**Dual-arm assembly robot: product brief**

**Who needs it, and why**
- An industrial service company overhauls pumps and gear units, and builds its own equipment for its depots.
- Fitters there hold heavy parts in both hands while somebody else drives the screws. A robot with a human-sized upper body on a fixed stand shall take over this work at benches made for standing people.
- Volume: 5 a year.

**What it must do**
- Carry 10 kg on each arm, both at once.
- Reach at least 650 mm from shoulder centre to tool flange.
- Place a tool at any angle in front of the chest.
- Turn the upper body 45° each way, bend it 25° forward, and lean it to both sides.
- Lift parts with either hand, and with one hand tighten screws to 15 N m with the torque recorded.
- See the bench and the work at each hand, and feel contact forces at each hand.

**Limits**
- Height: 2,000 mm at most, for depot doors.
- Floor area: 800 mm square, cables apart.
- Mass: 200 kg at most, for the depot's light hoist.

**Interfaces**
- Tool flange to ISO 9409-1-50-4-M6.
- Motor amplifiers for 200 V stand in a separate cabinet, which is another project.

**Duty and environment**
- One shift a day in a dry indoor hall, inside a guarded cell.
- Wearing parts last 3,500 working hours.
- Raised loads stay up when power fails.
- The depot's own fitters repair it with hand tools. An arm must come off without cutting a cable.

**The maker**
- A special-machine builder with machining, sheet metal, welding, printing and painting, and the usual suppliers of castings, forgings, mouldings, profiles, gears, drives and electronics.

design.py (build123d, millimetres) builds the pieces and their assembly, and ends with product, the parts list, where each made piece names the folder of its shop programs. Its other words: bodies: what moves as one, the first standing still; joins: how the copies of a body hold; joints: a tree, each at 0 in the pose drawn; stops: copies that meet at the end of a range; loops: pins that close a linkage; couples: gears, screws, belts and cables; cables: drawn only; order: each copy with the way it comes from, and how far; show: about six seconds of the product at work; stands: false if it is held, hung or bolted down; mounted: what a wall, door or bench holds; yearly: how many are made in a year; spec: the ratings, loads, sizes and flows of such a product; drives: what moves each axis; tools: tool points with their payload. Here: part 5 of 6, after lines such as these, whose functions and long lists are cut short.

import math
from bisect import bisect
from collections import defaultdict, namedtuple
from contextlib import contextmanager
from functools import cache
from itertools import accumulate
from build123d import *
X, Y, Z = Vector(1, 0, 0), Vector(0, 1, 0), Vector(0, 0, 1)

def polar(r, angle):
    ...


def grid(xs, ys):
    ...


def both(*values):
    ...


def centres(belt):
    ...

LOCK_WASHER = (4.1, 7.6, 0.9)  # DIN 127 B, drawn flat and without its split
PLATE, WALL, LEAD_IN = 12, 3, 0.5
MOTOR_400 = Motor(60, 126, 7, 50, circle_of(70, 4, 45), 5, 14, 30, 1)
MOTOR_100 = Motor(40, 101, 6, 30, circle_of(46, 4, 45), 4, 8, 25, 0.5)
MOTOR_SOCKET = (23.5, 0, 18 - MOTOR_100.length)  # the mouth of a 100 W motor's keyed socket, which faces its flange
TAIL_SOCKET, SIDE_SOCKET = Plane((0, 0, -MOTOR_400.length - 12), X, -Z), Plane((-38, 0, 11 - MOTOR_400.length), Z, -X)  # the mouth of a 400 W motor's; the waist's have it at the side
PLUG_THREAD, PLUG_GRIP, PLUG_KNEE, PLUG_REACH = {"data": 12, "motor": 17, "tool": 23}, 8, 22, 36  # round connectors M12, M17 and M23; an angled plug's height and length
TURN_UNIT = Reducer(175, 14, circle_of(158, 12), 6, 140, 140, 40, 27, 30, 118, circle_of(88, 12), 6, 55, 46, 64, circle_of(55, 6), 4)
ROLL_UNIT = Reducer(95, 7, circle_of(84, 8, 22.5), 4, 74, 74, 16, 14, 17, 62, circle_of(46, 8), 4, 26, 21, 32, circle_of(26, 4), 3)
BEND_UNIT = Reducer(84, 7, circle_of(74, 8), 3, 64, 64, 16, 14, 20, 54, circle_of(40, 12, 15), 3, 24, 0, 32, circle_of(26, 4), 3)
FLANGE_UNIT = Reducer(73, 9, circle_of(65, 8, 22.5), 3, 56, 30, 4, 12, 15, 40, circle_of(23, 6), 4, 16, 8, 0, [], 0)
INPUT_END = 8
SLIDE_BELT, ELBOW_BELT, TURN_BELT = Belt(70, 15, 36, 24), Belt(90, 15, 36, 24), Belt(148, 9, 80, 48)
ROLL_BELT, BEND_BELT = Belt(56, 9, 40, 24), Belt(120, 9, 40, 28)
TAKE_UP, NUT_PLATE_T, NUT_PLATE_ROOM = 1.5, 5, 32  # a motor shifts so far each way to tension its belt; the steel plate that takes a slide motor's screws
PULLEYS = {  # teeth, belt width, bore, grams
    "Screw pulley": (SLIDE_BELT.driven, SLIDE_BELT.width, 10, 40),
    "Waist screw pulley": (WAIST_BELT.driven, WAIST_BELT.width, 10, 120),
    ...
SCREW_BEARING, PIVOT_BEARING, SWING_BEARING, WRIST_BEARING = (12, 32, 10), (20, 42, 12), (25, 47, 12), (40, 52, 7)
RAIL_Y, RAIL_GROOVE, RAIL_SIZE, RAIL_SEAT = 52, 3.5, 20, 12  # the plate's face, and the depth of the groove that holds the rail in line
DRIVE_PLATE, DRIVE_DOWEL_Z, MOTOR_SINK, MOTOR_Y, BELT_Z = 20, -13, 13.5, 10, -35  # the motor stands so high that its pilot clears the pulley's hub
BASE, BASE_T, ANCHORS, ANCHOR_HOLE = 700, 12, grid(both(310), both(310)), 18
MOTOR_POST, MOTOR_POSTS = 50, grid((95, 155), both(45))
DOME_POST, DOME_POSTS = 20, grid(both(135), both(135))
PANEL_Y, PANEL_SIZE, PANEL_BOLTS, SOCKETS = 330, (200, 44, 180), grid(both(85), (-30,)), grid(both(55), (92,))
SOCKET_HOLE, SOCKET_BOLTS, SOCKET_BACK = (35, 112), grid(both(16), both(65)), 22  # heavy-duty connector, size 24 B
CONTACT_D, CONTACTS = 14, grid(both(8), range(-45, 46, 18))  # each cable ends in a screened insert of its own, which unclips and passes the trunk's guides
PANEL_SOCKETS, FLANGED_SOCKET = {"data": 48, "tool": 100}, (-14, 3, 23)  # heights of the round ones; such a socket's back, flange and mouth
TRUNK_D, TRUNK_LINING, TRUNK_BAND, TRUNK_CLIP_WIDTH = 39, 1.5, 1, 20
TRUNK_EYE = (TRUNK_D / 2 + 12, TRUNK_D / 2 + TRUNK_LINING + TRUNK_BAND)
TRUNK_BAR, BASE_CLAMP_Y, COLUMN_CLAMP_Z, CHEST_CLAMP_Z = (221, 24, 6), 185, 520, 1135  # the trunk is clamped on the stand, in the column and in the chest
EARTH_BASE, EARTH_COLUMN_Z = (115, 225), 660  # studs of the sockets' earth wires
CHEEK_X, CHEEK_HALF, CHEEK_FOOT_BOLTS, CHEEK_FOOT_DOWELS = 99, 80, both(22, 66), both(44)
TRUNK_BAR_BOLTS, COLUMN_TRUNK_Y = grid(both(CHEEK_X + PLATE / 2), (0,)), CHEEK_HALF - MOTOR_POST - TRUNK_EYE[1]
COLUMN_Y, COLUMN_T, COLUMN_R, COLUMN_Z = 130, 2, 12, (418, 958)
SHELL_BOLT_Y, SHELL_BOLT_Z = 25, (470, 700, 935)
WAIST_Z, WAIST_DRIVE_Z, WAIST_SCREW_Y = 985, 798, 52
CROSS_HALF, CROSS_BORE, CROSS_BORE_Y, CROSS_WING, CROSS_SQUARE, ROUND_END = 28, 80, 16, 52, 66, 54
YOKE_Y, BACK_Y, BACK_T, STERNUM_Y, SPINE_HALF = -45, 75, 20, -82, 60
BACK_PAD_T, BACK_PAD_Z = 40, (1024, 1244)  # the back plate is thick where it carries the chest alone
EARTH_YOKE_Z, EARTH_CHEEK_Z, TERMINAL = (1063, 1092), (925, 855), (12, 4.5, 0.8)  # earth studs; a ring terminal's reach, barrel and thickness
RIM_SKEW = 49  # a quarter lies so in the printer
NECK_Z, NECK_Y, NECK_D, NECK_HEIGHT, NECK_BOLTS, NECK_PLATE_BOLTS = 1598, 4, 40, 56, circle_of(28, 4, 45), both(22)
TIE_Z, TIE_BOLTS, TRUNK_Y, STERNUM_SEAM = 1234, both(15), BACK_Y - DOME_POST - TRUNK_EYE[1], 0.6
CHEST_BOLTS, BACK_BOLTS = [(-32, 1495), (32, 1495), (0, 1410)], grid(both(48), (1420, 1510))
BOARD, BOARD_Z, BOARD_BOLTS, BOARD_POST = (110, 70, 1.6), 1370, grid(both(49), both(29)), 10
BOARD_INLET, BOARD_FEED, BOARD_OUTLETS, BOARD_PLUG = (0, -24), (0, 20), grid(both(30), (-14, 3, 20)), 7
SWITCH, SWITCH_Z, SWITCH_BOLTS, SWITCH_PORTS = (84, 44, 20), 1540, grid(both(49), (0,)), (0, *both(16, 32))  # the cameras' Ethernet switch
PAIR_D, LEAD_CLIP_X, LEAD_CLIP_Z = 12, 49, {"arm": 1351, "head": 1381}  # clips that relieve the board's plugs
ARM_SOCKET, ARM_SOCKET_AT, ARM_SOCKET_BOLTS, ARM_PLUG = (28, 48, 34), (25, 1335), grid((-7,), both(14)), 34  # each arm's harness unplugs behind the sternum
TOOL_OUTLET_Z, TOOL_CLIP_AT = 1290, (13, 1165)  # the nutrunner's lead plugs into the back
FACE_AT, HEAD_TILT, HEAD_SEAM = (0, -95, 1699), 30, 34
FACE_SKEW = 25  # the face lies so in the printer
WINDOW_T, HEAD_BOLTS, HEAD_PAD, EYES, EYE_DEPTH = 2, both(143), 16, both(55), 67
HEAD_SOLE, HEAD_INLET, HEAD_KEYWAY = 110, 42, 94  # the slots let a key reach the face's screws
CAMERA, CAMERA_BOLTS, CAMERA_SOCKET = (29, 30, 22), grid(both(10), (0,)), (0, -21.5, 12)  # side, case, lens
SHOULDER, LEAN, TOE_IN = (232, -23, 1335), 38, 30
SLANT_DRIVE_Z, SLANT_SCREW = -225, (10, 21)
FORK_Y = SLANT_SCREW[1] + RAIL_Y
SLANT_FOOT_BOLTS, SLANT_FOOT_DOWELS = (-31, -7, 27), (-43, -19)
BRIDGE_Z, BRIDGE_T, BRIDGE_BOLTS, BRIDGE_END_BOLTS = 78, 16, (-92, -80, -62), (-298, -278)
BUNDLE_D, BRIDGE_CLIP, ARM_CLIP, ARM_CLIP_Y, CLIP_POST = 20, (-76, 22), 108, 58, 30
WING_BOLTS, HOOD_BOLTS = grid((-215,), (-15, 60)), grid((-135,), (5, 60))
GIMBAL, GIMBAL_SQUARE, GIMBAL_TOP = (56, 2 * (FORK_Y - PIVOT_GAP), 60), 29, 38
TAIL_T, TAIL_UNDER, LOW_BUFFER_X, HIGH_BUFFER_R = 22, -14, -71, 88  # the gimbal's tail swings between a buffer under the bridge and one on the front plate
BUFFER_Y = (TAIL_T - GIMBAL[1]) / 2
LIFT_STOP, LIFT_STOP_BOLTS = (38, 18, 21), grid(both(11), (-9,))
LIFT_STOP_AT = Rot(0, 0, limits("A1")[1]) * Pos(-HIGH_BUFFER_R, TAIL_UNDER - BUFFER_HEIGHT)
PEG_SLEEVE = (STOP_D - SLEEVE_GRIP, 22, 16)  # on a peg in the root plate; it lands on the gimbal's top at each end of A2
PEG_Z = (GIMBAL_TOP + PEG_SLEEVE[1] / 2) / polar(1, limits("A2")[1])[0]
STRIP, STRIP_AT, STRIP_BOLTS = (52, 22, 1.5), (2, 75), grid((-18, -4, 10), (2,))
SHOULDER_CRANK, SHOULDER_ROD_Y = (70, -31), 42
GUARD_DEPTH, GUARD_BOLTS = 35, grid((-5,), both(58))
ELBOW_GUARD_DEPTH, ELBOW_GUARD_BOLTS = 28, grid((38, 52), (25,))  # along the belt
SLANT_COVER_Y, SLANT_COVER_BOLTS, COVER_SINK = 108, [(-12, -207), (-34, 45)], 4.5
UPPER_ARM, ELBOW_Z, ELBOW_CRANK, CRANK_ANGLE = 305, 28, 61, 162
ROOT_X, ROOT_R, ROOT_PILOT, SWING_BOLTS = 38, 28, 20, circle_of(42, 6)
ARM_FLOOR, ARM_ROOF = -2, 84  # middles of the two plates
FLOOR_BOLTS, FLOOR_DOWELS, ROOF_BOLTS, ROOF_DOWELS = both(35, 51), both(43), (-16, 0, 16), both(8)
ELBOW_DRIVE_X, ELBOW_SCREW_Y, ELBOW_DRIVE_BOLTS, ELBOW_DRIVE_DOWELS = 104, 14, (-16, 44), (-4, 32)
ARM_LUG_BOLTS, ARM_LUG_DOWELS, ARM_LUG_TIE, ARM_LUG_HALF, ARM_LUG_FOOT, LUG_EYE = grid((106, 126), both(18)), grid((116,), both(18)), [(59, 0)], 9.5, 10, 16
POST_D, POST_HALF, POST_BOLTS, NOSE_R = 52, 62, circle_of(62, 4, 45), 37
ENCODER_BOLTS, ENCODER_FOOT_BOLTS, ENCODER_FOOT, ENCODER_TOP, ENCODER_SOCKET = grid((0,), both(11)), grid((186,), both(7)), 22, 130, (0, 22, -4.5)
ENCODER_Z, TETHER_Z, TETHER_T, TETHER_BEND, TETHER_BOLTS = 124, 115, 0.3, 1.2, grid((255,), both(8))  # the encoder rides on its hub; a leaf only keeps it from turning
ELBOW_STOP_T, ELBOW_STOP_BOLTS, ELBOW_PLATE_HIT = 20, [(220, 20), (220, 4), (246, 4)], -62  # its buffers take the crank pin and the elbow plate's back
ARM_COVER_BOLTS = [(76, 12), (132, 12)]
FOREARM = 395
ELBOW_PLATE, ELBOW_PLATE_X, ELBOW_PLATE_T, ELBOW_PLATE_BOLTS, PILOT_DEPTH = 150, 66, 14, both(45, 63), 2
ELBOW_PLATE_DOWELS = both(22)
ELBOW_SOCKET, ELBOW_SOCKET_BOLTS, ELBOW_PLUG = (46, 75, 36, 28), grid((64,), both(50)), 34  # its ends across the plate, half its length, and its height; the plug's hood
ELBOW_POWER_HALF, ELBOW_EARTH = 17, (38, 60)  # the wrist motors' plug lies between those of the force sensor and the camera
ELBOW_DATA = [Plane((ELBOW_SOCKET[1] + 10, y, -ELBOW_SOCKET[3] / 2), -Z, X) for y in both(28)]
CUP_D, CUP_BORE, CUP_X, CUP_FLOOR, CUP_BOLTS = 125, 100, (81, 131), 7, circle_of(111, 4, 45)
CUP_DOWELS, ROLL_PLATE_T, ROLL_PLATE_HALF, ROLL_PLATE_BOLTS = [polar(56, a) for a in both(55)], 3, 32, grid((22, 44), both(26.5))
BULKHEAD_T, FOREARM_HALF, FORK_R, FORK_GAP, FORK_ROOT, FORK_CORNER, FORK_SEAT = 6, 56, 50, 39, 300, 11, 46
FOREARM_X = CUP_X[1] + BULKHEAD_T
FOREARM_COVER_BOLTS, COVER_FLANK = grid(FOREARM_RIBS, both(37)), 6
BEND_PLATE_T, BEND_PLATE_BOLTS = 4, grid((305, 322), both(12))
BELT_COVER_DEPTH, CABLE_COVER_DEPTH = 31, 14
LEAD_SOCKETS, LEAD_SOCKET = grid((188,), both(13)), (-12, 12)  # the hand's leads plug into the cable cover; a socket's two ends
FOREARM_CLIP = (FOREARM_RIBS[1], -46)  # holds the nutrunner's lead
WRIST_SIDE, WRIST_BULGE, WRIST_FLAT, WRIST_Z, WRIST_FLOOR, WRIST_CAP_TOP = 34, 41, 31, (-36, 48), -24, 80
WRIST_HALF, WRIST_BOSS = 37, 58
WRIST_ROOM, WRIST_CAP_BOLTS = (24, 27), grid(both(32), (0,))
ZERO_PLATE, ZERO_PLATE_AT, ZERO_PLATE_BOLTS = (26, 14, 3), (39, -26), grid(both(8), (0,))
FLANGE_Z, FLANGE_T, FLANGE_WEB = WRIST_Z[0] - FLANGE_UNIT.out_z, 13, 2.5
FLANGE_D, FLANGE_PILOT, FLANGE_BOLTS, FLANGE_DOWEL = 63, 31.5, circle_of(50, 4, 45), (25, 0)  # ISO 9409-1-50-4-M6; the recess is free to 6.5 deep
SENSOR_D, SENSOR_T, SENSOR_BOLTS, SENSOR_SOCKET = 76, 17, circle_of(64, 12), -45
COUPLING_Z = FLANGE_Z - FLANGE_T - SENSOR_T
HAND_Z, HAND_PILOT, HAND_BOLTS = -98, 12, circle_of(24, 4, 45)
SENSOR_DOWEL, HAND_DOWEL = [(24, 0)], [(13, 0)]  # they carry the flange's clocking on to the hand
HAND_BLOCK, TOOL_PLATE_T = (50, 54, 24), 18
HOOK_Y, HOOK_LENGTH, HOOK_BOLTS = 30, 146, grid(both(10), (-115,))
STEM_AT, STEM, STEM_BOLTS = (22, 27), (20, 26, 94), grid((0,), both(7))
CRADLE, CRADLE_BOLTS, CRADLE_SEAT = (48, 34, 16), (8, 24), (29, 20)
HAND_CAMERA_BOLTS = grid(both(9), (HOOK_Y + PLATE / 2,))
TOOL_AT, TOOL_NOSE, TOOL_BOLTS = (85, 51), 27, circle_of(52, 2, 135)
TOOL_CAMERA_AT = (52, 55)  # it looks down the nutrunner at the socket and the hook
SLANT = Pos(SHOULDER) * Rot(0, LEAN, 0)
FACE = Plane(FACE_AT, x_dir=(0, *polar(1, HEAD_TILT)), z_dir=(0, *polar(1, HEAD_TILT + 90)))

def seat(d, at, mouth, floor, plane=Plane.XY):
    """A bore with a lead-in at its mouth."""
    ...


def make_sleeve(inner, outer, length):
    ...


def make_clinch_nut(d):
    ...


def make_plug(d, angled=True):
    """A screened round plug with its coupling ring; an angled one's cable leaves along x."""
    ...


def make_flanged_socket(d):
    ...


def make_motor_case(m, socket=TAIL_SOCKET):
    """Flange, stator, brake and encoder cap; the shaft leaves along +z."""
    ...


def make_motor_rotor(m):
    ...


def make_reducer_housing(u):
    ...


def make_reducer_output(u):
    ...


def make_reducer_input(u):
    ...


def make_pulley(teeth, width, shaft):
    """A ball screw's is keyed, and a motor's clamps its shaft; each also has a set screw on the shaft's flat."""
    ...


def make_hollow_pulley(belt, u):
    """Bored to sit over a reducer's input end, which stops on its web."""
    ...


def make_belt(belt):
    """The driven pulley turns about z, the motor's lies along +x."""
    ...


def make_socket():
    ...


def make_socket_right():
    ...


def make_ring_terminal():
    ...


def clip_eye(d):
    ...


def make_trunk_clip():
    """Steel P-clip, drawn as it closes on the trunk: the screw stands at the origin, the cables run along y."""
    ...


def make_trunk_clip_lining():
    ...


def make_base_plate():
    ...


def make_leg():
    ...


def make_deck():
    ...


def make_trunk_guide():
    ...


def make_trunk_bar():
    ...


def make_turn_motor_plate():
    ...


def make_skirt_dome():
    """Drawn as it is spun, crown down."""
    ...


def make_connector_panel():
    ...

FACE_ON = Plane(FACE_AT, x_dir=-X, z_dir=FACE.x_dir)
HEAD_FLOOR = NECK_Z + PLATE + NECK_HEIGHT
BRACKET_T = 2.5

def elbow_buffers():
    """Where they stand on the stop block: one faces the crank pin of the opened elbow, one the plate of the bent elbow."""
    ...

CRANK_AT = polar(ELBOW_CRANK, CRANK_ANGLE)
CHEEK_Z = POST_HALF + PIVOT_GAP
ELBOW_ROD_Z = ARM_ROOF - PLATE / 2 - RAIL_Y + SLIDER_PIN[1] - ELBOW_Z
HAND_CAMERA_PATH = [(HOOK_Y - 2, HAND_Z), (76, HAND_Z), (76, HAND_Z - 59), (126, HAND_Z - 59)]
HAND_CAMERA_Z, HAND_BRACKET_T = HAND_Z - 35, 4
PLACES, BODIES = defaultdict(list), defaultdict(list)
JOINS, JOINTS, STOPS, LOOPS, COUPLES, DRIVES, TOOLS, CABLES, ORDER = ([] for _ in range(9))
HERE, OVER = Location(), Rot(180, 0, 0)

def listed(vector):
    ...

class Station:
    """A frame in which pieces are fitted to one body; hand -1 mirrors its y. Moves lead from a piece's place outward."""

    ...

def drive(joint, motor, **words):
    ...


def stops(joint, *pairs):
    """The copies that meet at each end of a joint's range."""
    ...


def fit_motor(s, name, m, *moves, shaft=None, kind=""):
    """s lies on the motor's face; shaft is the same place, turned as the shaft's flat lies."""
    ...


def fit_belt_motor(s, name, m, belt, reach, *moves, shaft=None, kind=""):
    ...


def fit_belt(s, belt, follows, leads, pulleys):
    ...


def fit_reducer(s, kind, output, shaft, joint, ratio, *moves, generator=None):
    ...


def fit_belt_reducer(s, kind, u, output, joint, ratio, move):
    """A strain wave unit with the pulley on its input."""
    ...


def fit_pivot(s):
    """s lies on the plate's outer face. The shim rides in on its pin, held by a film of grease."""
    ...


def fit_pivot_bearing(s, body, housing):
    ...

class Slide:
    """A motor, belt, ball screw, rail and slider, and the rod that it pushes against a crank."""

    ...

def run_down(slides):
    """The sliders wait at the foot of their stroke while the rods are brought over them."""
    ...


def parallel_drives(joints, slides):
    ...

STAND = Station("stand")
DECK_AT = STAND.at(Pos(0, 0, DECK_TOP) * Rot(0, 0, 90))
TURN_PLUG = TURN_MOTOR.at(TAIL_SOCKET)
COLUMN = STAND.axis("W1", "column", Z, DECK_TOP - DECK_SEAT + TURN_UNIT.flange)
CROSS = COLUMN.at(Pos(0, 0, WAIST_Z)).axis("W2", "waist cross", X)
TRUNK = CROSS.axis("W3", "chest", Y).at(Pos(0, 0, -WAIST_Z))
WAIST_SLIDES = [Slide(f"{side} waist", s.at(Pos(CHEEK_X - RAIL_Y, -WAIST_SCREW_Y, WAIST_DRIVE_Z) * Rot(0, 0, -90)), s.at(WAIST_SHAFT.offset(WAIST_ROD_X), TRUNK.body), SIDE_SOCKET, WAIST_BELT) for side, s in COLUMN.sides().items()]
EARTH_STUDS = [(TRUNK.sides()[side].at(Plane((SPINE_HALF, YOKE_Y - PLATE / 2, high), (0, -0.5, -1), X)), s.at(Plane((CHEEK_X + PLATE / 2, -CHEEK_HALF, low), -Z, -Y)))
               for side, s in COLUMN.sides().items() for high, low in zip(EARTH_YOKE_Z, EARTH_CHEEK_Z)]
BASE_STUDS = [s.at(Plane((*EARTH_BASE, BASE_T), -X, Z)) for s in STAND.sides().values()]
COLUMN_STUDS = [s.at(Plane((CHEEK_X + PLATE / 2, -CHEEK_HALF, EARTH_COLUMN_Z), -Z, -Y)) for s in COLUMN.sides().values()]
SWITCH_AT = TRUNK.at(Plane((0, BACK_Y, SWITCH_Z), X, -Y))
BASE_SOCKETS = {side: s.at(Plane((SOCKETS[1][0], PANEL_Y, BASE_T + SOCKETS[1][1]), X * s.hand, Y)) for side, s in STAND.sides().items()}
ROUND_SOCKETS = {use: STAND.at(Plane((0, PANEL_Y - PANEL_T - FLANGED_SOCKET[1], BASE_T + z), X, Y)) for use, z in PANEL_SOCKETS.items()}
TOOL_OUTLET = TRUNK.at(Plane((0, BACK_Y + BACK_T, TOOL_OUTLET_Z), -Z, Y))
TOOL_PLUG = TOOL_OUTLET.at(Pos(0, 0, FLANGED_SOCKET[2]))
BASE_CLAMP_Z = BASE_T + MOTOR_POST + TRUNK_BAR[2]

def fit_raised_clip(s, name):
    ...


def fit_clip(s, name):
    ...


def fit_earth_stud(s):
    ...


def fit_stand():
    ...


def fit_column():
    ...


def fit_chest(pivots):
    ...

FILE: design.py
class Arm:
    def __init__(self, side, chest):
        self.side, self.chest = side, chest
        self.frame = chest.at(SLANT * Rot(0, 0, -TOE_IN))
        self.gimbal = self.frame.axis(f"{side} A1", f"{side} gimbal", -Y)
        self.upper = self.gimbal.axis(f"{side} A2", f"{side} upper arm", X)
        self.elbow = self.upper.at(Pos(UPPER_ARM, 0, ELBOW_Z)).axis(f"{side} A3", f"{side} elbow", -Z)
        self.forearm = self.elbow.axis(f"{side} A4", f"{side} forearm", X, CUP_X[0] + CUP_FLOOR)
        self.wrist = self.forearm.at(Pos(FOREARM)).axis(f"{side} A5", f"{side} wrist", Y, zero=90)
        self.hand = self.wrist.axis(f"{side} A6", f"{side} hand", Z, WRIST_Z[0] - FLANGE_UNIT.flange)
        crank = Plane((SHOULDER_CRANK[0], SHOULDER_ROD_Y, SHOULDER_CRANK[1]), X, Y)
        self.slides = [Slide(f"{side} {name} shoulder", s.at(Pos(*SLANT_SCREW, SLANT_DRIVE_Z)), arm.at(crank), TAIL_SOCKET.rotated((0, 0, 180)))
                       for name, s, arm in (("front", self.frame.mirrored(), self.upper.mirrored()), ("rear", self.frame, self.upper))]
        foot = Plane((ELBOW_DRIVE_X, ELBOW_SCREW_Y, ARM_ROOF - PLATE / 2 - RAIL_Y), Y, X)
        self.elbow_slide = Slide(f"{side} elbow", self.upper.at(foot), self.elbow.at(Pos(*CRANK_AT, ELBOW_ROD_Z)), TAIL_SOCKET.rotated((0, 0, -70)), ELBOW_BELT)
        self.socket = chest.at(Plane((ARM_SOCKET_AT[0], STERNUM_Y, ARM_SOCKET_AT[1]), Z, Y))
        self.earth_stud = self.elbow.at(Plane((*ELBOW_EARTH, -CHEEK_Z - PLATE), Y, -Z))
        self.elbow_plate = self.elbow.at(Plane.YZ.offset(ELBOW_PLATE_X))
        self.roll_motor = self.forearm.at(Plane((FOREARM_X + ROLL_PLATE_T, centres(ROLL_BELT), 0), -Y, -X))
        self.bend_motor = self.forearm.at(Plane((FOREARM - centres(BEND_BELT), FOREARM_HALF, 0), Z, Y))
        self.flange_motor = self.wrist.at(Plane((0, 0, WRIST_FLOOR), -Y, -Z))
        self.clips = [self.frame.at(Plane((*BRIDGE_CLIP, BRIDGE_Z - BRIDGE_T / 2), Y, -Z)), self.elbow_slide.s.at(Plane((ARM_CLIP, ARM_CLIP_Y, -DRIVE_PLATE / 2), X, Y))]

    def dress_front_plate(self):
        """Gives the pad that stops the raised arm."""
        strip = self.frame.at(Plane.XZ.offset(FORK_Y + PLATE)).at(Pos(STRIP_AT))
        strip.put("Shoulder strip", Pos(0, 0, STRIP[2] / 2), Z * 10)
        strip.screws(3, 8, STRIP_BOLTS, STRIP[2], head="Button")
        stop = self.frame.at(Plane.XZ.offset(FORK_Y)).at(LIFT_STOP_AT)
        stop.put("Lift stop", HERE, Y * 40)
        stop.screws(8, 30, LIFT_STOP_BOLTS, PLATE)
        return stop.buffer(Plane((0, 0, -FORK_Y - BUFFER_Y), X, Y))

    def fit_shoulder(self):
        s, side = self.frame, self.side
        with self.chest.bench(f"{side} shoulder", Y * -2, X * 300):
            foot = s.put("Shoulder drive plate", Pos(0, 0, SLANT_DRIVE_Z))
            for name, way, slide in zip(("front", "rear"), (1, -1), self.slides):
                with s.bench(f"{side} {name} plate", Z * 30):
                    s.put(f"Shoulder {name} plate", Plane.XZ.offset(way * (FORK_Y + PLATE / 2)))
                    slide.fit_rail()
            s.dowels(foot, 6, 30, grid(SLANT_FOOT_DOWELS, both(FORK_Y + PLATE / 2)), SLANT_DRIVE_Z - DRIVE_PLATE, -1)
            s.screws(6, 25, grid(SLANT_FOOT_BOLTS, both(FORK_Y + PLATE / 2)), SLANT_DRIVE_Z - PLATE, -1)
            for slide in self.slides:
                slide.fit_screw()
            raised = self.dress_front_plate()
            s.put("Belt guard", Pos(0, 0, SLANT_DRIVE_Z - DRIVE_PLATE), Z * -45)
            s.screws(4, 12, GUARD_BOLTS, SLANT_DRIVE_Z - DRIVE_PLATE - 4, -1)
            pivots = [s.at(Plane(Y * way * (FORK_Y + PLATE), X, Y * way)) for way in (-1, 1)]
            with s.bench(f"{side} gimbal", Z * 130):
                block = self.block = self.gimbal.put("Gimbal block")
                for pivot in pivots:
                    fit_pivot_bearing(pivot, self.gimbal.body, block)
                for way in (-X, X):
                    if way is X:
                        self.upper.put("Swing spacer", Plane.YZ, X * 55)
                    self.gimbal.bearing("Bearing 7005", Plane(way * (GIMBAL[0] / 2), Y, -way), self.upper.body, way * 25, block)
            for pivot in pivots:
                fit_pivot(pivot)
            with s.bench(f"{side} bridge", Z * 60):
                s.put("Bridge", Pos(0, 0, BRIDGE_Z))
                lowered = s.buffer(Plane((LOW_BUFFER_X, BUFFER_Y, BRIDGE_Z - BRIDGE_T / 2), X, -Z))
                fit_clip(self.clips[0], "Cable clip")
            for way in (-1, 1):
                s.at(Plane.XZ).screws(6, 25, grid(BRIDGE_BOLTS, (BRIDGE_Z,)), way * (FORK_Y + PLATE), way)
        stops(f"{side} A1", (block, lowered), (block, raised))
        parallel_drives([f"{side} A1", f"{side} A2"], self.slides)

    def fit_upper_arm(self):
        s, side, slide, root = self.upper, self.side, self.elbow_slide, self.upper.at(Plane.YZ)
        pivots = [self.elbow.at(Plane(Z * way * (CHEEK_Z + PLATE), X, Z * way)) for way in (-1, 1)]
        under, top, drive_bolts = ARM_FLOOR - PLATE / 2, ARM_ROOF + PLATE / 2, grid((ELBOW_DRIVE_X - DRIVE_PLATE / 2,), ELBOW_DRIVE_BOLTS)
        with s.bench(f"{side} upper arm", X * 90, aside=run_down(self.slides)):
            s.put("Arm floor", Pos(0, 0, ARM_FLOOR))
            slide.s.put("Elbow drive plate", HERE, Y * 20)
            s.screws(6, 25, drive_bolts, under, -1, "Button")
            with s.bench(f"{side} lug", Z * -20):
                lug = s.put("Arm lug")
                s.put("Shoulder cross shaft", Plane((SHOULDER_CRANK[0], 0, SHOULDER_CRANK[1]), X, Y), Y * 90, press=lug)
            s.dowels(lug, 6, 20, ARM_LUG_DOWELS, under - ARM_LUG_FOOT, -1)
            s.screws(6, 20, ARM_LUG_BOLTS, under - ARM_LUG_FOOT, -1)
            s.screws(6, 20, ARM_LUG_TIE, under + PLATE, 1, "Button")
            with s.bench(f"{side} roof", Z * 30):
                roof = s.put("Arm roof", Pos(0, 0, ARM_ROOF))
                slide.fit_rail()
            s.dowels(roof, 6, 24, grid((ELBOW_DRIVE_X + DRIVE_DOWEL_Z,), ELBOW_DRIVE_DOWELS), top)
            s.screws(6, 25, drive_bolts, top, 1, "Button")
            slide.fit_screw()
            guard = slide.toward_motor.at(Pos(0, 0, -DRIVE_PLATE))
            guard.put("Elbow guard", HERE, Z * -(NUT_PLATE_T + 0.5), X * 110)
            guard.screws(4, 12, ELBOW_GUARD_BOLTS, -4, -1)
            with s.bench(f"{side} root", X * -30):
                root.put("Swing shaft")
                plate = root.put("Root plate", Pos(0, 0, ROOT_X), Z * 20)
                root.screws(6, 12, SWING_BOLTS, ROOT_X + 5)
                peg = root.put("Dowel 16x40", Pos(0, PEG_Z, ROOT_X + PLATE - 40), Z * -30, press=plate)
                sleeve = root.put("Peg sleeve", Pos(0, PEG_Z, GIMBAL[0] / 2 - PEG_SLEEVE[2]), Z * -30, press=peg)
            root.dowels(plate, 4, 20, grid(FLOOR_DOWELS, (ARM_FLOOR,)) + grid(ROOF_DOWELS, (ARM_ROOF,)), ROOT_X, -1)
            root.screws(6, 25, grid(FLOOR_BOLTS, (ARM_FLOOR,)) + grid(ROOF_BOLTS, (ARM_ROOF,)), ROOT_X, -1, "Button")
            nose = s.at(Pos(UPPER_ARM, 0, 0))
            with s.bench(f"{side} post", Z * -110):
                post = nose.put("Elbow post", Pos(0, 0, ELBOW_Z))
                for pivot in pivots:
                    fit_pivot_bearing(pivot, s.body, post)
            nose.screws(5, 16, POST_BOLTS, under - 6, -1)
            stop = s.at(Pos(0, 0, under - ELBOW_STOP_T / 2))
            with s.bench(f"{side} elbow stop", Z * -20):
                stop.put("Elbow stop")
                self.elbow_pads = [stop.buffer(face) for face in elbow_buffers()]
            s.screws(6, 30, ELBOW_STOP_BOLTS, under - ELBOW_STOP_T, -1, "Button")
            for shoulder_slide in self.slides:
                shoulder_slide.fit_rod()
        root.put("Shaft washer", Pos(0, 0, -GIMBAL[0] / 2 - 4), Z * -20)
        root.screws(10, 20, [(0, 0)], -GIMBAL[0] / 2 - 4, -1)
        for shoulder_slide in self.slides:
            shoulder_slide.pin_rod()
        slide.fit_elbow_rod()
        e = self.elbow
        with e.bench(f"{side} crank", Z * -150):
            cheek = e.put("Elbow cheek", Pos(0, 0, -CHEEK_Z - PLATE / 2))
            self.crank_pin = e.put("Crank pin", Pos(*CRANK_AT), Z * 20, press=cheek)
        fit_pivot(pivots[0])
        e.put("Crank sleeve", Pos(*CRANK_AT), Z * 70)
        e.put("Elbow cheek", Pos(0, 0, CHEEK_Z + PLATE / 2), Z * 30)
        fit_pivot(pivots[1])
        encoder = nose.at(Pos(0, 0, ENCODER_Z))
        encoder.step([encoder.copy("Encoder head"), encoder.on(e.body).copy("Encoder hub")], Z * 25)
        with s.bench(f"{side} tether", Z * 40):
            s.put("Encoder bracket")
            s.put("Encoder tether", HERE, Z * 20)
            s.screws(3, 6, TETHER_BOLTS, TETHER_Z + TETHER_T)
        encoder.screws(3, 5, ENCODER_BOLTS, TETHER_T)
        s.screws(5, 30, ENCODER_FOOT_BOLTS, top + ENCODER_FOOT)  # last, so that the leaf lies unstrained
        stops(f"{side} A2", (sleeve, self.block), (sleeve, self.block))
        drive(f"{side} A3", slide.motor)

    def fit_wrist(self):
        s, w, side = self.forearm, self.wrist, self.side
        housing = s.step([w.copy("Wrist body")], X * 120)[0]
        seat = Plane((0, FORK_SEAT + BEND_UNIT.flange, 0), X, -Y)
        unit = s.at(Pos(FOREARM)).at(seat)
        driven = fit_belt_reducer(unit, "Bend", BEND_UNIT, w.at(seat), f"{side} A5", 100, Z * -40)
        unit.screws(3, 12, BEND_UNIT.bolts, 0, -1)
        w.at(Plane.XZ).screws(3, 12, BEND_UNIT.out_bolts, -WRIST_ROOM[1])
        outside = s.at(Plane((0, FOREARM_HALF, 0), X, Y))
        with s.bench(f"{side} bend motor", Y * 120):
            outside.put("Bend motor plate")
            reach = FORK_SEAT + BEND_UNIT.flange + BEND_UNIT.depth + INPUT_END - FOREARM_HALF
            motor, driver = fit_belt_motor(self.bend_motor, f"{side} A5", MOTOR_100, BEND_BELT, reach, Z * -35)
            self.bend_motor.screws(4, 10, MOTOR_100.bolts, BEND_PLATE_T)
        outside.screws(4, 12, BEND_PLATE_BOLTS, BEND_PLATE_T)
        fit_belt(unit.at(Pos(0, 0, -BEND_UNIT.depth - INPUT_END) * Rot(0, 0, 180)), BEND_BELT, f"{side} A5 rotor", f"{side} A5 input", [driver, driven])
        drive(f"{side} A5", motor)
        w.bearing("Bearing 6808", Plane.XZ.offset(WRIST_HALF - WRIST_BEARING[2]), s.body, Y * -40, housing)
        stub = s.at(Plane((FOREARM, -FORK_SEAT, 0), X, -Y))
        journal = stub.put("Wrist stub", HERE, Z * 40)
        stub.put("Cable bush", Pos(0, 0, 4), Z * 30, press=journal)
        stub.screws(3, 10, BEND_UNIT.bolts[::2], 4)
        unit = self.flange_motor.at(Pos(0, 0, WRIST_FLOOR - WRIST_Z[0]))
        shaft = unit.on(f"{side} A6 rotor")
        with w.bench(f"{side} flange motor", Z * 120):
            motor = fit_motor(self.flange_motor, f"{side} A6", MOTOR_100)
            generator = shaft.put("Flange unit input", HERE, Z * 25)
            shaft.at(Plane.YZ).screws(3, 4, [(0, 0)], MOTOR_100.shaft / 2 - MOTOR_100.flat + 4, head="Set")
        w.screws(4, 12, MOTOR_100.bolts, WRIST_Z[0] + 5, -1)
        fit_reducer(unit, "Flange", self.hand.at(Pos(0, 0, WRIST_Z[0]) * OVER), shaft.body, f"{side} A6", 100, Z * 30, generator=generator)
        unit.screws(3, 16, FLANGE_UNIT.bolts, FLANGE_UNIT.flange)
        drive(f"{side} A6", motor)
        with self.hand.bench(f"{side} tool flange", Z * -20):
            flange = self.hand.put("Tool flange", Pos(0, 0, FLANGE_Z))
            self.hand.put("Dowel 6x12", Pos(*FLANGE_DOWEL, FLANGE_Z - FLANGE_T - 4), Z * -20, press=flange)
        self.hand.screws(4, 10, FLANGE_UNIT.out_bolts, FLANGE_Z - FLANGE_WEB, -1)

    def fit_forearm(self):
        s, side = self.forearm, self.side
        across, plate = s.at(Plane.YZ), self.elbow_plate
        with s.bench(f"{side} forearm", X * 40):
            s.put("Forearm")
            self.fit_wrist()
            seat = Plane((CUP_X[0] + CUP_FLOOR + ROLL_UNIT.flange, 0, 0), Y, -X)
            unit = s.at(seat)
            belt = unit.at(Pos(0, 0, -ROLL_UNIT.depth - INPUT_END))
            with s.bench(f"{side} roll drive", X * -120):
                across.put("Roll cup", Pos(0, 0, CUP_X[0]))
                driven = fit_belt_reducer(unit, "Roll", ROLL_UNIT, self.elbow.at(seat), f"{side} A4", -100, Z * -70)
                unit.screws(4, 14, ROLL_UNIT.bolts, 0, -1)
                with s.bench(f"{side} bulkhead", X * 20):
                    bulkhead = across.put("Bulkhead", Pos(0, 0, FOREARM_X - BULKHEAD_T / 2))
                    across.dowels(bulkhead, 4, 20, CUP_DOWELS, FOREARM_X + 7)
                with s.bench(f"{side} roll motor", X * 40):
                    across.put("Roll motor plate", Pos(0, 0, FOREARM_X))
                    reach = (belt.point() - self.roll_motor.point()).dot(unit.way(Z))
                    motor, driver = fit_belt_motor(self.roll_motor, f"{side} A4", MOTOR_100, ROLL_BELT, reach, Z * -35)
                    self.roll_motor.screws(4, 8, MOTOR_100.bolts, ROLL_PLATE_T, head="Button")
                fit_belt(belt, ROLL_BELT, f"{side} A4 rotor", f"{side} A4 input", [driver, driven])
                across.screws(4, 8, ROLL_PLATE_BOLTS, FOREARM_X + ROLL_PLATE_T)
            across.screws(6, 60, CUP_BOLTS, CUP_X[0] + 6.5, -1)
            plate.put("Roll guide", Pos(0, 0, ELBOW_PLATE_T - PILOT_DEPTH) * OVER, Z * -60)
            face = plate.put("Elbow plate", HERE, Z * -20)
            plate.screws(4, 18, ROLL_UNIT.out_bolts, 0, -1)
            plate.put("Elbow socket", HERE, Z * -20)
            plate.screws(5, 12, ELBOW_SOCKET_BOLTS, -4, -1)
        for way in (-1, 1):
            plate.dowels(face, 6, 24, grid(ELBOW_PLATE_DOWELS, (way * (CHEEK_Z + PLATE / 2),)), ELBOW_PLATE_T, then=[Y * way * 80])
            plate.screws(6, 20, grid(ELBOW_PLATE_BOLTS, (way * (CHEEK_Z + PLATE / 2),)), 8, then=[Y * way * 80])
        plate.put("Elbow plug", HERE, X * 20)
        for name, mouth in zip(("Sensor plug", "Camera plug"), ELBOW_DATA):
            plate.put(name, mouth, X * 20)
        fit_earth_stud(self.earth_stud)
        stops(f"{side} A3", *zip((self.crank_pin, face), self.elbow_pads))
        drive(f"{side} A4", motor)

    def fit_hand(self):
        s, face, down = self.hand, FLANGE_Z - FLANGE_T, Z * -20
        s.put("Force sensor", Pos(0, 0, face), down)
        s.screws(6, 12, FLANGE_BOLTS, face - 5, -1)
        with s.bench(f"{self.side} coupling", down):
            coupling = s.put("Hand coupling")
            s.dowels(coupling, 4, 10, SENSOR_DOWEL, COUPLING_Z + 4)
            s.dowels(coupling, 4, 10, HAND_DOWEL, HAND_Z - 4, -1)
        s.screws(4, 12, SENSOR_BOLTS, COUPLING_Z - 6, -1)
        behind = s.at(Plane.XZ)
        with s.bench(f"{self.side} hook", down):
            if self.side == "left":
                s.put("Hand block")
                s.put("Hook plate", HERE, Y * 20)
                behind.screws(6, 16, HOOK_BOLTS, -HOOK_Y - 7, -1)
                x, y, z, grip, length = 0, HOOK_Y, HAND_Z - HOOK_LENGTH, 6, 16
            else:
                s.put("Tool plate")
                stem = s.at(Pos(*STEM_AT, HAND_Z - TOOL_PLATE_T))
                stem.put("Hook stem", HERE, down)
                stem.screws(5, 20, STEM_BOLTS, TOOL_PLATE_T - 7)
                x, y, z, grip, length = STEM_AT[0], STEM_AT[1] - STEM[1] / 2, HAND_Z - TOOL_PLATE_T - STEM[2], 20, 30
            cradle = s.at(Plane((x, y, z), -Y, -X))
            TOOLS.append({"on": cradle.put("Cradle", HERE, X * 20), "at": listed(cradle.point(*CRADLE_SEAT)), "payload_kg": 10})
            behind.screws(5, length, [(x, z + h) for h in CRADLE_BOLTS], -y - grip, -1)
            self.fit_camera()
        s.screws(5, 20, HAND_BOLTS, HAND_Z - 11, -1)

    def fit_camera(self):
        """The left one looks outward: the wrist aims it to find a part, and then turns the hook to the place measured."""
        s = self.hand
        if self.side == "left":
            self.camera = s.at(Plane((0, HAND_CAMERA_PATH[1][0] + HAND_BRACKET_T, HAND_CAMERA_Z), X, Y))
            with s.bench("left camera", Z * 70):
                s.put("Hand camera bracket")
                self.camera.put("Camera", HERE, Z * 60)
                self.camera.screws(3, 8, CAMERA_BOLTS, -HAND_BRACKET_T, -1)
            s.screws(4, 10, HAND_CAMERA_BOLTS, HAND_Z + HAND_BRACKET_T)
        else:
            self.camera = Station(s.body, s.at(Plane((*TOOL_CAMERA_AT, HAND_Z - TOOL_PLATE_T), -Y, -Z)).place)
            self.camera.put("Camera", HERE, Z * 20)
            self.camera.screws(3, 16, CAMERA_BOLTS, 7 - TOOL_PLATE_T, -1)

    def fit_nutrunner(self):
        s = self.hand.at(Pos(*TOOL_AT, HAND_Z)).mirrored()
        spindle = s.on("spindle")
        parts = [s.copy(f"Nutrunner {name}") for name in ("gearhead", "motor", "electronics", "nose", "plug", "boot")] + [spindle.copy("Nutrunner spindle")]
        s.step(parts, Z * 170)
        s.screws(6, 25, TOOL_BOLTS, 10)
        spindle.put("Nut socket", HERE, Z * -20, press=parts[-1])  # the square's ball detent holds it
        s.hinge("spindle", "spindle")
        drive("spindle", [parts[0], parts[-1]], brake=False)

    def fit_covers(self):
        side, slant = self.side, self.chest.at(SLANT)
        fit_raised_clip(self.clips[1], "Cable clip")
        s, points = self.frame.at(Plane((0, -SLANT_COVER_Y, 0), Z, -Y)), [(z, -x) for x, z in SLANT_COVER_BOLTS]
        with s.bench(f"{side} slant cover", Z * 40):
            s.inserts(s.put("Slant cover"), points, FORK_Y + PLATE - SLANT_COVER_Y)
        for point, way_in in zip(points, ([Z * -11, Y * -150], [X * 250])):
            s.screws(4, 14, [point], FORK_Y + COVER_SINK - SLANT_COVER_Y, -1, then=way_in)
        for name, s, points in (("Wing", self.chest, WING_BOLTS), ("Shoulder cap", slant, HOOD_BOLTS)):
            with slant.bench(f"{side} {name.lower()}", Z * 120):
                slant.inserts(s.put(name), points, BRIDGE_Z + BRIDGE_T / 2)
            slant.screws(4, 25, points, BRIDGE_Z - BRIDGE_T / 2, -1)
        self.upper.put("Arm cover", HERE, Z * 90)
        self.upper.screws(4, 12, ARM_COVER_BOLTS, ARM_ROOF + PLATE / 2 + 4)
        outer, inner = (self.forearm.at(Plane(way * FOREARM_HALF, X, way)) for way in (Y, -Y))
        outer.put("Belt cover", HERE, Z * 40)
        with inner.bench(f"{side} cable cover", Z * 40):
            inner.put("Cable cover")
            inner.several("Lead socket", LEAD_SOCKETS, CABLE_COVER_DEPTH, Z * 20)
            inner.several("Lock nut", LEAD_SOCKETS, CABLE_COVER_DEPTH - WALL - 6, Z * -20)
        for s in (outer, inner):
            s.screws(3, 12, FOREARM_COVER_BOLTS, 6, then=[Z * 12, X * 320])
        s = self.wrist.at(Plane((ZERO_PLATE_AT[0], 0, ZERO_PLATE_AT[1]), Y, X))
        s.put("Zero plate", HERE, Z * 10)
        s.screws(3, 8, ZERO_PLATE_BOLTS, ZERO_PLATE[2], head="Button")
        self.wrist.put("Wrist cap", HERE, Z * 50)
        self.wrist.screws(4, 12, WRIST_CAP_BOLTS, WRIST_Z[1] + 4)


def bond_halves(s, name, place=HERE):
    left, right = s.sides().values()
    right.put(name, place, X * 20, glue=left.put(name, place))


def fit_head():
    s, face, neck = TRUNK, TRUNK.at(FACE_ON), TRUNK.at(Pos(0, NECK_Y, NECK_Z))
    neck.put("Neck", Pos(0, 0, PLATE), Z * 20)
    with s.bench("head shell", Z * 30):
        bond_halves(s, "Head shell")
    with s.bench("eyes", Z * 2, Y * -65, FACE.x_dir * -120):
        bracket = s.put("Head camera bracket")
        nuts = neck.several("Clinch nut M5", NECK_BOLTS, HEAD_FLOOR + HEAD_PAD + BRACKET_T - NECK_Z, Z * 10)
        JOINS.extend([nut, bracket, "press"] for nut in nuts)
        for x in EYES:
            face.put("Camera", Pos(x, 0, EYE_DEPTH) * OVER, Z * -20)
        face.screws(3, 8, [(x + a, b) for x in EYES for a, b in CAMERA_BOLTS], EYE_DEPTH + BRACKET_T)
    neck.screws(5, 90, NECK_BOLTS, 0, -1, then=[Z * -70, Y * 200])
    with face.bench("face", Z * -50):
        shell = face.put("Face shell", Rot(0, -FACE_SKEW, 0))
        face.inserts(shell, grid(HEAD_BOLTS, (0,)), HEAD_SEAM, 1)
        face.put("Window", HERE, Z * -10, glue=shell)
    face.screws(4, 12, grid(HEAD_BOLTS, (0,)), HEAD_SEAM + 6)


def fit_covers_and_head():
    s, front = TRUNK, TRUNK.at(Plane.XZ)
    with s.bench("chest shell", Y * -110, Z * 300):
        shell = s.put("Upper chest shell")
        front.inserts(shell, CHEST_BOLTS[:2], PLATE - STERNUM_Y)
        front.inserts(s.put("Lower chest shell", HERE, Z * -20, glue=shell), CHEST_BOLTS[2:], PLATE - STERNUM_Y)
        s.put("Collar", HERE, Z * 20, glue=shell)
        s.put("Badge", HERE, Y * -15, glue=shell)
    front.screws(4, 18, CHEST_BOLTS, -STERNUM_Y, -1)
    fit_head()
    front.put("Back panel", Pos(0, 0, -BACK_Y - BACK_T - 2), Z * -60)
    with s.bench("back shell", Y * 150):
        s.put("Lower back shell", HERE, Z * -20, glue=s.put("Upper back shell"))
    front.screws(4, 18, BACK_BOLTS, -BACK_Y - BACK_T - 6, -1)
    TOOL_PLUG.put("Tool plug", HERE, Z * 20)
    fit_raised_clip(TOOL_CLIPS[0], "Lead clip")
    fit_clip(TOOL_CLIPS[1], "Lead clip")
    halves, flank = [COLUMN, COLUMN.at(Rot(0, 0, 180))], CHEEK_X + PLATE + COLUMN_T
    for half in halves:
        half.put("Column shell", HERE, Y * -160)
    for name, half in zip(("front", "rear"), halves):
        half.at(Plane.YZ).screws(4, 12, grid(both(SHELL_BOLT_Y), SHELL_BOLT_Z[:-1]), flank, head="Button")
        with half.bench(f"{name} rim", Y * -220):
            bond_halves(half, "Rim quarter", Rot(0, 0, -RIM_SKEW))
    for half in halves:
        half.at(Plane.YZ).screws(4, 16, grid(both(SHELL_BOLT_Y), SHELL_BOLT_Z[-1:]), flank + 4, head="Button")


ARMS = LEFT, RIGHT = [Arm(side, s) for side, s in TRUNK.sides().items()]
TOOL_CLIPS = [RIGHT.forearm.at(Plane((*FOREARM_CLIP, -FORK_R), (0.2, -1, 0), -Z)), TRUNK.at(Plane((TOOL_CLIP_AT[0], BACK_Y + BACK_PAD_T, TOOL_CLIP_AT[1]), -X, Y))]
fit_stand()
fit_chest(fit_column())
for arm in ARMS:
    arm.fit_upper_arm()
    arm.fit_forearm()
    arm.fit_hand()
RIGHT.fit_nutrunner()
for arm in ARMS:
    arm.fit_covers()
fit_covers_and_head()


# ---------------------------------------------------------------- cables
# Each is made up and tested with both its connectors. They are drawn in before the clips close and the covers go on, the tool's first, and are not listed in the order

TRUNK_RINGS = (9.7, TRUNK_D / 2 - 3)  # two layers round the tool's cable
LEVEL = BASE_CLAMP_Z + TRUNK_EYE[1]
# Station, y, z and lean to the front. W1 twists the half metre between the first two clamps; above the second a bow pays out for W2 and W3
TRUNK_COURSE = [(STAND, BASE_CLAMP_Y + 14, LEVEL, 90), (STAND, 100, LEVEL, 90), (STAND, 0, 190, 0), (STAND, 0, 320, 0), (COLUMN, 0, 440, 0),
                *((COLUMN, COLUMN_TRUNK_Y, COLUMN_CLAMP_Z + z, 0) for z in both(12)),
                (COLUMN, 32, 590, -38), (COLUMN, 56, 648, 0), (COLUMN, 32, 708, 38), (COLUMN, COLUMN_TRUNK_Y, 768, 0), (COLUMN, COLUMN_TRUNK_Y, WAIST_DRIVE_Z, 0), (CROSS, CROSS_BORE_Y, 0, 0),
                (TRUNK, TRUNK_Y, CHEST_CLAMP_Z - 12, 0), (TRUNK, TRUNK_Y, TIE_Z + 8, 0)]
TO_CLAMP, TO_BOW = 8, 10
BARREL = (TERMINAL[0], 0, TERMINAL[1] / 2 + 0.1)


def cable(d, *course, finish="black rubber"):
    """The course lists (station, point, direction)."""
    CABLES.append({"d": d, "finish": finish, "through": [[s.body, listed(s.point(at)), listed(s.way(way).normalized())] for s, at, way in course]})


def from_socket(side, x, z):
    return STAND.sides()[side], (SOCKETS[1][0] + x, PANEL_Y - SOCKET_BACK, BASE_T + SOCKETS[1][1] + z), -Y


def from_flange(s):
    return s, (0, 0, FLANGED_SOCKET[0]), -Z


def into_plug(s):
    return s, (PLUG_REACH, 0, PLUG_KNEE), -X


def trunk(side, r, angle, start):
    """One cable's course up to the chest, from a round socket or the insert of that number; it lies at r from the trunk's middle, so far round from the front."""
    x, u = polar(r, angle - 90)
    course = [(s.sides()[side], Vector(x, y, z) + Vector(0, *polar(u, lean)), (0, *polar(1, 90 + lean))) for s, y, z, lean in TRUNK_COURSE]
    return [from_flange(ROUND_SOCKETS[start]) if start in ROUND_SOCKETS else from_socket(side, *CONTACTS[start]), *course]


def from_board(side, x, z):
    return TRUNK.sides()[side], (x, BACK_Y + BACK_T + BOARD_POST - BOARD_PLUG, BOARD_Z + z), -Y


def in_clip(side, use, k):
    """The lower or the upper lead of a pair."""
    eye, rise = clip_eye(PAIR_D)
    return TRUNK.sides()[side], (LEAD_CLIP_X, BACK_Y - CLIP_POST - rise, LEAD_CLIP_Z[use] + eye + (k - 0.5) * 5.6), X


def backward(course):
    return [(s, at, -Vector(way)) for s, at, way in course[::-1]]


def bundled(course, r, angle):
    """One core of a bundle that runs about level in its stations."""
    across, up = polar(r, angle)
    sides = [Vector(way).cross(Z).normalized() for _, _, way in course]
    return [(s, Vector(at) + side * across + side.cross(Vector(way).normalized()) * up, way) for (s, at, way), side in zip(course, sides)]

def wire_arm(arm):
    side, chest, frame, upper, elbow, fore, wrist, hand = arm.side, arm.chest, arm.frame, arm.upper, arm.elbow, arm.forearm, arm.wrist, arm.hand
    inner, outer = TRUNK_RINGS
    for k, slide in enumerate(arm.slides):
        cable(7, *trunk(side, inner, 67.5 + 45 * k, 2 + k), (frame, (-152 + 14 * k, -42 + 50 * k, -122), (0.2, 0.2 + 0.4 * k, 1)), into_plug(slide.plug))

    # The trunk ends behind the sternum, and the arm's harness runs from there to the elbow
    poles = [(-14, 11), (-7, 23), (0, 11), (14, 11), (7, 23)]
    for d, way, pole in zip((7, 4, 6, 6, 6), [(inner, 22.5, 1), (outer, 145, 10), *((outer, 75 + 23 * k, 7 + k) for k in range(3))], poles):
        cable(d, *trunk(side, *way), (arm.socket, (0, *pole), X))
    out = [[(arm.socket, (ARM_SOCKET[0] + ARM_PLUG, y, z), X), (arm.socket, (128 - z, 28 + 0.7 * y, 62 - 0.7 * y), (0, 0.7, 1))] for y, z in poles]

    # Between its clips the bundle loops out behind the shoulder, with slack for the hanging arm
    eye, rise = clip_eye(BUNDLE_D)
    held = (BRIDGE_CLIP[0], BRIDGE_CLIP[1] + eye, BRIDGE_Z - BRIDGE_T / 2 - rise)
    clip = (ELBOW_DRIVE_X - DRIVE_PLATE / 2, ELBOW_SCREW_Y + ARM_CLIP + eye, ARM_ROOF - PLATE / 2 - RAIL_Y + ARM_CLIP_Y + CLIP_POST + rise)
    loop = [(frame, (-150, -10, 15), (1, 1, 1.2)), (frame, held, X), (frame, (-28, 85, 62), (0.1, 1, 0)), (frame, (-40, 158, 82), (-0.1, 1, 0.5)), (frame, (8, 186, 120), (1, -0.3, 0.3)), (upper, clip, X)]
    round_elbow = [*loop, (upper, (205, 140, 116), (1, 0, -0.4)), (upper, (335, 135, 36), (1, -0.4, -0.5))]
    cable(7, *out[0], *loop, (upper, (205, 140, 116), (1, 0, -0.4)), into_plug(arm.elbow_slide.plug))
    cable(4, *out[1], *bundled(loop, 6.6, 180), (upper, (200, 112, 84), (0.8, -1, -0.2)), (upper, (282, 52, 107), (1, -0.6, 0.4)), (upper, Vector(UPPER_ARM, 0, ENCODER_Z) + Vector(ENCODER_SOCKET), -Y))
    start, end, _, height = ELBOW_SOCKET
    middle = ELBOW_PLATE_X - height / 2
    for k in range(3):
        cable(6, *out[2 + k], *bundled(round_elbow, 6.6, -60 * k), (elbow, (ELBOW_PLATE_X - height, end + ELBOW_PLUG / 2, 9 - 9 * k), X))
    for k, mouth in enumerate(ELBOW_DATA):
        cable(6, from_board(side, *BOARD_OUTLETS[3 + k]), in_clip(side, "arm", k), *bundled(round_elbow, 6.6, 60 + 60 * k), into_plug(arm.elbow_plate.at(mouth)))
    cable(3, (arm.earth_stud, BARREL, X), (elbow, (44, 112, -62), (0, 1, 1)), (elbow, (middle, 140, -18), Z), (elbow, (middle, end + ELBOW_PLUG, 6), -Y), finish="green rubber")

    # The forearm's harness is of five torsion cables: greased ETFE cores and pairs in an earthed spiral screen and a PTFE jacket. They fill 40% of the roll guide and twist from plug to plug
    inside, stub = -FOREARM_HALF - CABLE_COVER_DEPTH - LEAD_SOCKET[0], -FOREARM_HALF - 6
    ends = [[(fore, (265, stub, 0), X), (fore, (FOREARM - 20, stub, 0), X), (fore, (FOREARM, -42.5, 0), Y), (wrist, (0, -MOTOR_SOCKET[0], 19), Z), (arm.flange_motor, MOTOR_SOCKET, -Z)],
            [(fore, (LEAD_SOCKETS[0][0], inside, LEAD_SOCKETS[0][1]), -Y)],
            [(arm.roll_motor, MOTOR_SOCKET, -Z)],
            [(fore, (LEAD_SOCKETS[1][0], inside, LEAD_SOCKETS[1][1]), -Y)],
            [(fore, (238, 0, MOTOR_SOCKET[0]), X), (arm.bend_motor, MOTOR_SOCKET, -Z)]]
    through_roll = [(elbow, (ELBOW_PLATE_X + 2, 0, 0), X), (fore, (FOREARM_X + 10, 0, 0), X)]
    for d, z, angle, last in zip((5, 4.5, 5, 4.5, 5), (0, -22, -9, 22, 9), (0, -72, -144, 72, 144), ends):
        cable(d, (elbow, (middle - 5, start, z), -Y), (elbow, (middle - 5, 24, z * 0.8), (0, -1, -z / 60)), *bundled(through_roll, 4.6, angle), *last)

    # The hand's leads plug into the cable cover, and hang in loops that follow A5 and A6
    leads = [(fore, (x, -FOREARM_HALF - CABLE_COVER_DEPTH - LEAD_SOCKET[1], z), -Y) for x, z in LEAD_SOCKETS]
    sensor, camera = (hand, (SENSOR_SOCKET, 0, FLANGE_Z - FLANGE_T - SENSOR_T / 2), X), (arm.camera, CAMERA_SOCKET, Y)
    over = [(fore, (194, -120, -18), (0.2, 0, -1)), (fore, (224, -116, -42), X), (fore, (262, -98, 30), (0.2, 0.4, 1)), (fore, (296, 10, 70), (0.7, 1, 0))]
    if side == "left":
        wrap = [*over, (fore, (350, 88, 50), (1, 0.7, -1)), (fore, (376, 98, -15), -Z), (fore, (345, 84, -66), (-1, -0.5, -0.7))]
        cable(6, leads[0], *wrap[1:-1], (hand, (40, 72, -88), (0, -0.6, -1)), (hand, (42, 10, -112), -Y), (hand, (0, -72, -116), (-1, -0.4, 0)), (hand, (-72, -36, -84), (-0.2, 1, 0.4)), sensor)
        cable(6, leads[1], *((s, Vector(at) + Vector(-8, 0, 7), way) for s, at, way in wrap), camera)
    else:
        cable(6, leads[0], (fore, (225, -110, -14), X), (fore, (412, -94, -22), (1, 0.2, 0)), (hand, (62, -28, -18), Y), (hand, (54, 18, -52), -Z), (hand, (46, -20, -86), (-0.4, -1, 0)),
              (hand, (-20, -78, -62), -X), (hand, (-74, -30, -72), Y), sensor)
        cable(6, leads[1], *over, (fore, (325, 90, 50), (0.4, 1, -0.9)), (hand, (-55, 110, -65), -Z), (hand, (-42, 86, -134), (0.6, -1, -0.5)), camera)


def wire_body():
    inner, outer = TRUNK_RINGS
    cable(7, from_socket("left", *CONTACTS[11]), into_plug(TURN_PLUG))
    for side, slide in zip(COLUMN.sides(), WAIST_SLIDES):
        cable(7, *trunk(side, inner, 157.5, 4)[:TO_BOW], into_plug(slide.plug))
    for (high, low), (column, y) in zip(EARTH_STUDS, grid(COLUMN.sides().values(), (-112, -120))):
        loop = [(low, (34, -14, -y - CHEEK_HALF), X), (low, (54, -7, (4 - y - CHEEK_HALF) / 2), (0, 0.4, -1))]  # slack for the waist's lean
        cable(4, (high, BARREL, X), (column, (88, y + 46, 1012), (0.5, -0.3, -1)), (column, (96, y + 16, 972), (0.2, -0.4, -1)), *loop, (low, BARREL, -X), finish="green rubber")
    for side, base, column in zip(COLUMN.sides(), BASE_STUDS, COLUMN_STUDS):
        cable(4, from_socket(side, 0, -52), (base, BARREL, -X), finish="green rubber")
        cable(4, *trunk(side, outer, 35, 0)[:TO_CLAMP], (COLUMN.sides()[side], (70, -72, EARTH_COLUMN_Z - 65), (1, -0.6, 0.6)), (column, BARREL, -X), finish="green rubber")
    cable(6, *trunk("left", outer, 180, 5), (TRUNK, (14, 52, 1290), Z), *backward([from_board("left", *BOARD_INLET)]))
    ports = [(SWITCH_AT, (x, -SWITCH[1] / 2, 14), Y) for x in SWITCH_PORTS]
    cable(6, *trunk("right", outer, 0, "data"), (TRUNK, (0, 42, 1380), (0, 0.3, 1)), ports[0])
    cable(3, from_board("left", *BOARD_FEED), (SWITCH_AT, (0, -SWITCH[1] / 2, 5.5), Y))
    for port, side, (x, z) in zip(ports[1:], ("right", "left") * 2, (BOARD_OUTLETS[k] for k in (4, 4, 5, 5))):  # a camera's data pairs leave its lead at the board's plug
        cable(3, from_board(side, x - 5, z), (TRUNK.sides()[side], (abs(port[1][0]) - 4, BACK_Y - 3, BOARD_Z + z + 28), (0, -0.4, 1)), port)
    chest, face = RIGHT.chest, TRUNK.at(FACE_ON)
    for k, side in enumerate(("right", "left")):
        y, way = 7 * k, 1 - 2 * k
        cable(6, from_board(side, *BOARD_OUTLETS[5]), in_clip("right", "head", k), (chest, (138, 60 - y, 1450), (1, 0.4, 0.4)), (chest, (174 + y, 98, 1469), (0.5, 1, 0.2)),
              (chest, (232 + y, 135, 1580), (0, -0.1, 1)), (chest, (135, 85, 1690 + y), (-1, -0.3, 0.1)), (chest, (30, HEAD_INLET + 8, 1658 + y), (-1, -0.2, 0)), (chest, (y - 3.5, HEAD_INLET, 1688), Z),
              (face, (30 * way, 22, 105), (way, 0.6, -1)), (face, (EYES[1] * way, 42, EYE_DEPTH + 10), -Z), (face, (EYES[1] * way, -CAMERA_SOCKET[1], EYE_DEPTH - CAMERA_SOCKET[2]), -Y))
    cable(12, *trunk("right", 0, 0, "tool"), *backward([from_flange(TOOL_OUTLET)]))
    hand, (eye, rise) = RIGHT.hand, clip_eye(PAIR_D)
    on_forearm, on_back = ([(clip, (eye, y, post + rise), Y) for y in both(5)] for clip, post in zip(TOOL_CLIPS, (CLIP_POST, 0)))
    cable(12, (hand, (*TOOL_AT, HAND_Z + 372), Z), (hand, (67, 4, 331), (-0.5, -1, 0)), (hand, (20, -62, 268), (-0.4, -0.5, -1)), (hand, (-30, -103, 120), (-0.3, -0.1, -1)), (hand, (-72, -96, 42), (-0.7, 0.2, -1)),
          (RIGHT.forearm, (298, -80, -36), (-0.45, 0.25, -1)), *on_forearm, (chest, (226, -60, 1063), (-0.1, 1, -0.25)), (chest, (208, 110, 1045), (-0.15, 1, -0.05)),
          (chest, (125, 258, 1035), (-1, 0.35, 0)), (chest, (22, 200, 1055), (-0.45, -1, 0.4)), *on_back, into_plug(TOOL_PLUG))  # its bight behind the rim pays out as the arm stretches


for arm in ARMS:
    wire_arm(arm)
wire_body()


def placed(piece, name):
    return [place * piece for place in PLACES[name]]


if __name__ == "__main__":
    assembly = Compound(children=[
        *placed(make_base_plate(), "Base plate"),  # Base plate
        *placed(make_leg(), "Leg"),  # Leg
        *placed(make_deck(), "Deck"),  # Deck
        *placed(make_reducer_housing(TURN_UNIT), "Turn unit housing"),  # Turn unit housing
        *placed(make_reducer_output(TURN_UNIT), "Turn unit output"),  # Turn unit output
        *placed(make_reducer_input(TURN_UNIT), "Turn unit input"),  # Turn unit input
        *placed(make_hollow_pulley(TURN_BELT, TURN_UNIT), "Turn pulley"),  # Turn pulley
        *placed(make_trunk_guide(), "Trunk guide"),  # Trunk guide
        *placed(make_turn_motor_plate(), "Turn motor plate"),  # Turn motor plate
        *placed(make_motor_case(MOTOR_400), "Motor 400 W"),  # Motor 400 W
        *placed(make_motor_rotor(MOTOR_400), "Rotor 400 W"),  # Rotor 400 W
        *placed(make_motor_case(MOTOR_400, SIDE_SOCKET), "Motor 400 W side socket"),  # Motor 400 W side socket
        *placed(make_motor_rotor(MOTOR_400), "Rotor 400 W side socket"),  # Rotor 400 W side socket
        *placed(make_plug(PLUG_THREAD["motor"]), "Motor plug"),  # Motor plug
        *placed(make_pulley(*PULLEYS["Turn motor pulley"][:3]), "Turn motor pulley"),  # Turn motor pulley
        *placed(make_sleeve(6.4, 14, MOTOR_POST), "Spacer 50"),  # Spacer 50
        *placed(make_belt(TURN_BELT), "Belt 444"),  # Belt 444
        *placed(make_connector_panel(), "Connector panel"),  # Connector panel
        *placed(make_socket(), "Socket"),  # Socket
        *placed(make_socket_right(), "Socket right"),  # Socket right
        *placed(make_flanged_socket(PLUG_THREAD["data"]), "Data socket"),  # Data socket
        *placed(make_flanged_socket(PLUG_THREAD["tool"]), "Tool socket"),  # Tool socket
        *placed(make_trunk_bar(), "Trunk bar"),  # Trunk bar
        *placed(make_trunk_clip(), "Trunk clip"),  # Trunk clip
        *placed(make_trunk_clip_lining(), "Trunk clip lining"),  # Trunk clip lining
        *placed(make_ring_terminal(), "Earth ring terminal"),  # Earth ring terminal
        *placed(make_sleeve(*LOCK_WASHER), "Lock washer"),  # Lock washer
        *placed(make_sleeve(6.4, 14, DOME_POST), "Spacer 20"),  # Spacer 20
        *placed(make_skirt_dome(), "Skirt dome"),  # Skirt dome
        *placed(make_clinch_nut(4), "Clinch nut M4"),  # Clinch nut M4
